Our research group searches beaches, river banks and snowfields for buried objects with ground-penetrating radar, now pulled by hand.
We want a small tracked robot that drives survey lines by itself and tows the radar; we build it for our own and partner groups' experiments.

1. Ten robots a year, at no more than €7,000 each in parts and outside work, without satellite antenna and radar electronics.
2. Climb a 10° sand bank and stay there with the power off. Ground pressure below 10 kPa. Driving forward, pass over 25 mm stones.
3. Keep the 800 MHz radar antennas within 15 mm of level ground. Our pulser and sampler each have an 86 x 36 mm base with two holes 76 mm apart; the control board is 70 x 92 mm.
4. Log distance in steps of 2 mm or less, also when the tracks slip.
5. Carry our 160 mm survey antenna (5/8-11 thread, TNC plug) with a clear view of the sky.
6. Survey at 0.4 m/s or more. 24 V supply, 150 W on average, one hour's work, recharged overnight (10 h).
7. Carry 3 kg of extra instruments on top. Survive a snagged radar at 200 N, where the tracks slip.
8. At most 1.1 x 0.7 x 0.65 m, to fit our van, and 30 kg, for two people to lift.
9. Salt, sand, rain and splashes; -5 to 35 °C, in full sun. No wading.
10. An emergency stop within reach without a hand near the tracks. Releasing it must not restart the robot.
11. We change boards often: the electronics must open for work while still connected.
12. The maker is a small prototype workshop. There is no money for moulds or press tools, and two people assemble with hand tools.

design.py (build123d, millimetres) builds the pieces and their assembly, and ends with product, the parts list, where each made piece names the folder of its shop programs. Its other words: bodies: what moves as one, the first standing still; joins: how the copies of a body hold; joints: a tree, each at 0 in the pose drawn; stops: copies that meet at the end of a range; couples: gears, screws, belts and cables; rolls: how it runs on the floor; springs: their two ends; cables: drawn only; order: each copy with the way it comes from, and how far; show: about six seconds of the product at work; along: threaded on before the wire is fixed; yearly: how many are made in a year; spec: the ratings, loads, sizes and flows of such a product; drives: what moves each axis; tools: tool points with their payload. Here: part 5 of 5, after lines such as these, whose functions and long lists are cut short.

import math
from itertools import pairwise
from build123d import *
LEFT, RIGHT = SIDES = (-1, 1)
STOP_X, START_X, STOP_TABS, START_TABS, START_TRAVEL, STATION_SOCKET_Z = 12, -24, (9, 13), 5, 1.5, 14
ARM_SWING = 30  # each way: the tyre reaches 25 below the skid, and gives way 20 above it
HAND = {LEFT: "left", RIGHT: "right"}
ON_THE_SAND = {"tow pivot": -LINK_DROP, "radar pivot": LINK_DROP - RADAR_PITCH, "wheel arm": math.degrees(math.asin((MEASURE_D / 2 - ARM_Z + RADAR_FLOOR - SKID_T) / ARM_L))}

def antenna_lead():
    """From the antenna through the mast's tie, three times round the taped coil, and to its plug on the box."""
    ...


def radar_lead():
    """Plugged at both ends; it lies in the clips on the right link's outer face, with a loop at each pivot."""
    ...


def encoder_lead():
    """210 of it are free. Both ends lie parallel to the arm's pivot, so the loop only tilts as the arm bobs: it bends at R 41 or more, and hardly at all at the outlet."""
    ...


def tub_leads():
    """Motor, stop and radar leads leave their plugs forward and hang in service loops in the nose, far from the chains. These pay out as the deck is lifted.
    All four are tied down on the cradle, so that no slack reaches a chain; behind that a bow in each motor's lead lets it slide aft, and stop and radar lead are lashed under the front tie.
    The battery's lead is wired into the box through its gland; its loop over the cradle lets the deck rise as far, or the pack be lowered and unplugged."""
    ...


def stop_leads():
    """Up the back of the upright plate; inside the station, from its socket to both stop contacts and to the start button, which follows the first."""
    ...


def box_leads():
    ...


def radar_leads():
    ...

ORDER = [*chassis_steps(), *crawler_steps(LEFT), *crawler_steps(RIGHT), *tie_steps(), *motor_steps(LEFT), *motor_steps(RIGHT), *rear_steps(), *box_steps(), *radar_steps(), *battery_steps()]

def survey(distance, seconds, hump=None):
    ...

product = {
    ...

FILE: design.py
    # Rails
    #   24 V, 16.7 A peak: battery (trips at 30 A) -> its own 30 A plug -> unbroken 2.5 mm2 cores through the gland -> 20 A fuse -> 20 A main switch -> power board (XT60).
    #     The charging socket (2 A) reaches the pack's own protected charge port by two more cores of that lead.
    #   24 V, 16 A peak: the power board's 30 A stop relay -> motor driver, on 2.5 mm2 leads.
    #   12 V, 2 A: converter on the power board -> socket in the upright plate -> radar lead -> radar control board, which feeds pulser, sampler and, at 5 V, the encoder (0.5 A in all).
    #   5 V, 2 A: converter on the power board -> navigation controller, which feeds receiver (and through it the antenna) and radio (0.9 A in all).
    #   5 V, 2 A: a second converter on the power board -> logging computer (0.7 A), by the logger lead.
    # Left and right motor, 8 A peak, with their encoders: driver channels 1 and 2 (15 A each), by one 6 mm lead each (4 x 0.75 mm2 in pairs + 4 cores). The worms hold the robot; there are no brakes.
    # Stop button, by the 5-core stop lead: its first contact breaks the coils of the stop relay and of the relay that holds it in, the second the driver's enable input.
    # Start button, on the same lead: only it pulls the holding relay in again, so neither releasing the stop nor switching on starts the tracks.
    # The controller can drop the stop relay too, and reads the holding circuit and the motor rail, by the logic lead: it ends the survey at a stop, and reports a welded contact.
    # Driver, receiver, radio: a grey lead each to the controller. Antenna: 5 mm coaxial lead to the TNC socket, and on to the receiver.
    # Logging computer: the radar's traces reach it by two cores of the radar and logger leads, the position by a grey lead from the controller.
    # Distance encoder: 4 mm lead to the radar control board; its 6 x 4 plug passes the gland's hole and nut. Status lamp: twin lead to the same board. Bow ties: twin feeds from pulser and sampler.
    "cables": [antenna_lead(), radar_lead(), encoder_lead(), *tub_leads(), *stop_leads(), *box_leads(), *radar_leads()],
    "order": ORDER,
    "show": [{"move": ON_THE_SAND | {"start button": START_TRAVEL}, "seconds": 0.8}, {"move": {"start button": 0}, "light": True, "seconds": 0.2}, survey(400, 1.2),
             survey(650, 1, {"tow pivot": 8, "radar pivot": -10, "wheel arm": -ARM_SWING}), survey(900, 1), survey(1300, 1.2), survey(1100, 0.8)],
    "spec": {"size": [950, 600, 580], "grams": 22000,
             "volts": 24, "watts": 150, "run_hours": 1,
             "loads": [{"on": "Box lid-1", "newtons": 30, "way": (0, 0, -1)}, {"on": "Radar base-1", "newtons": 200, "way": (1, 0, 0)},  # payload; a snagged radar when the tracks slip
                       *[{"joint": f"{HAND[s]} track", "newton_metres": 12} for s in SIDES]]},
}
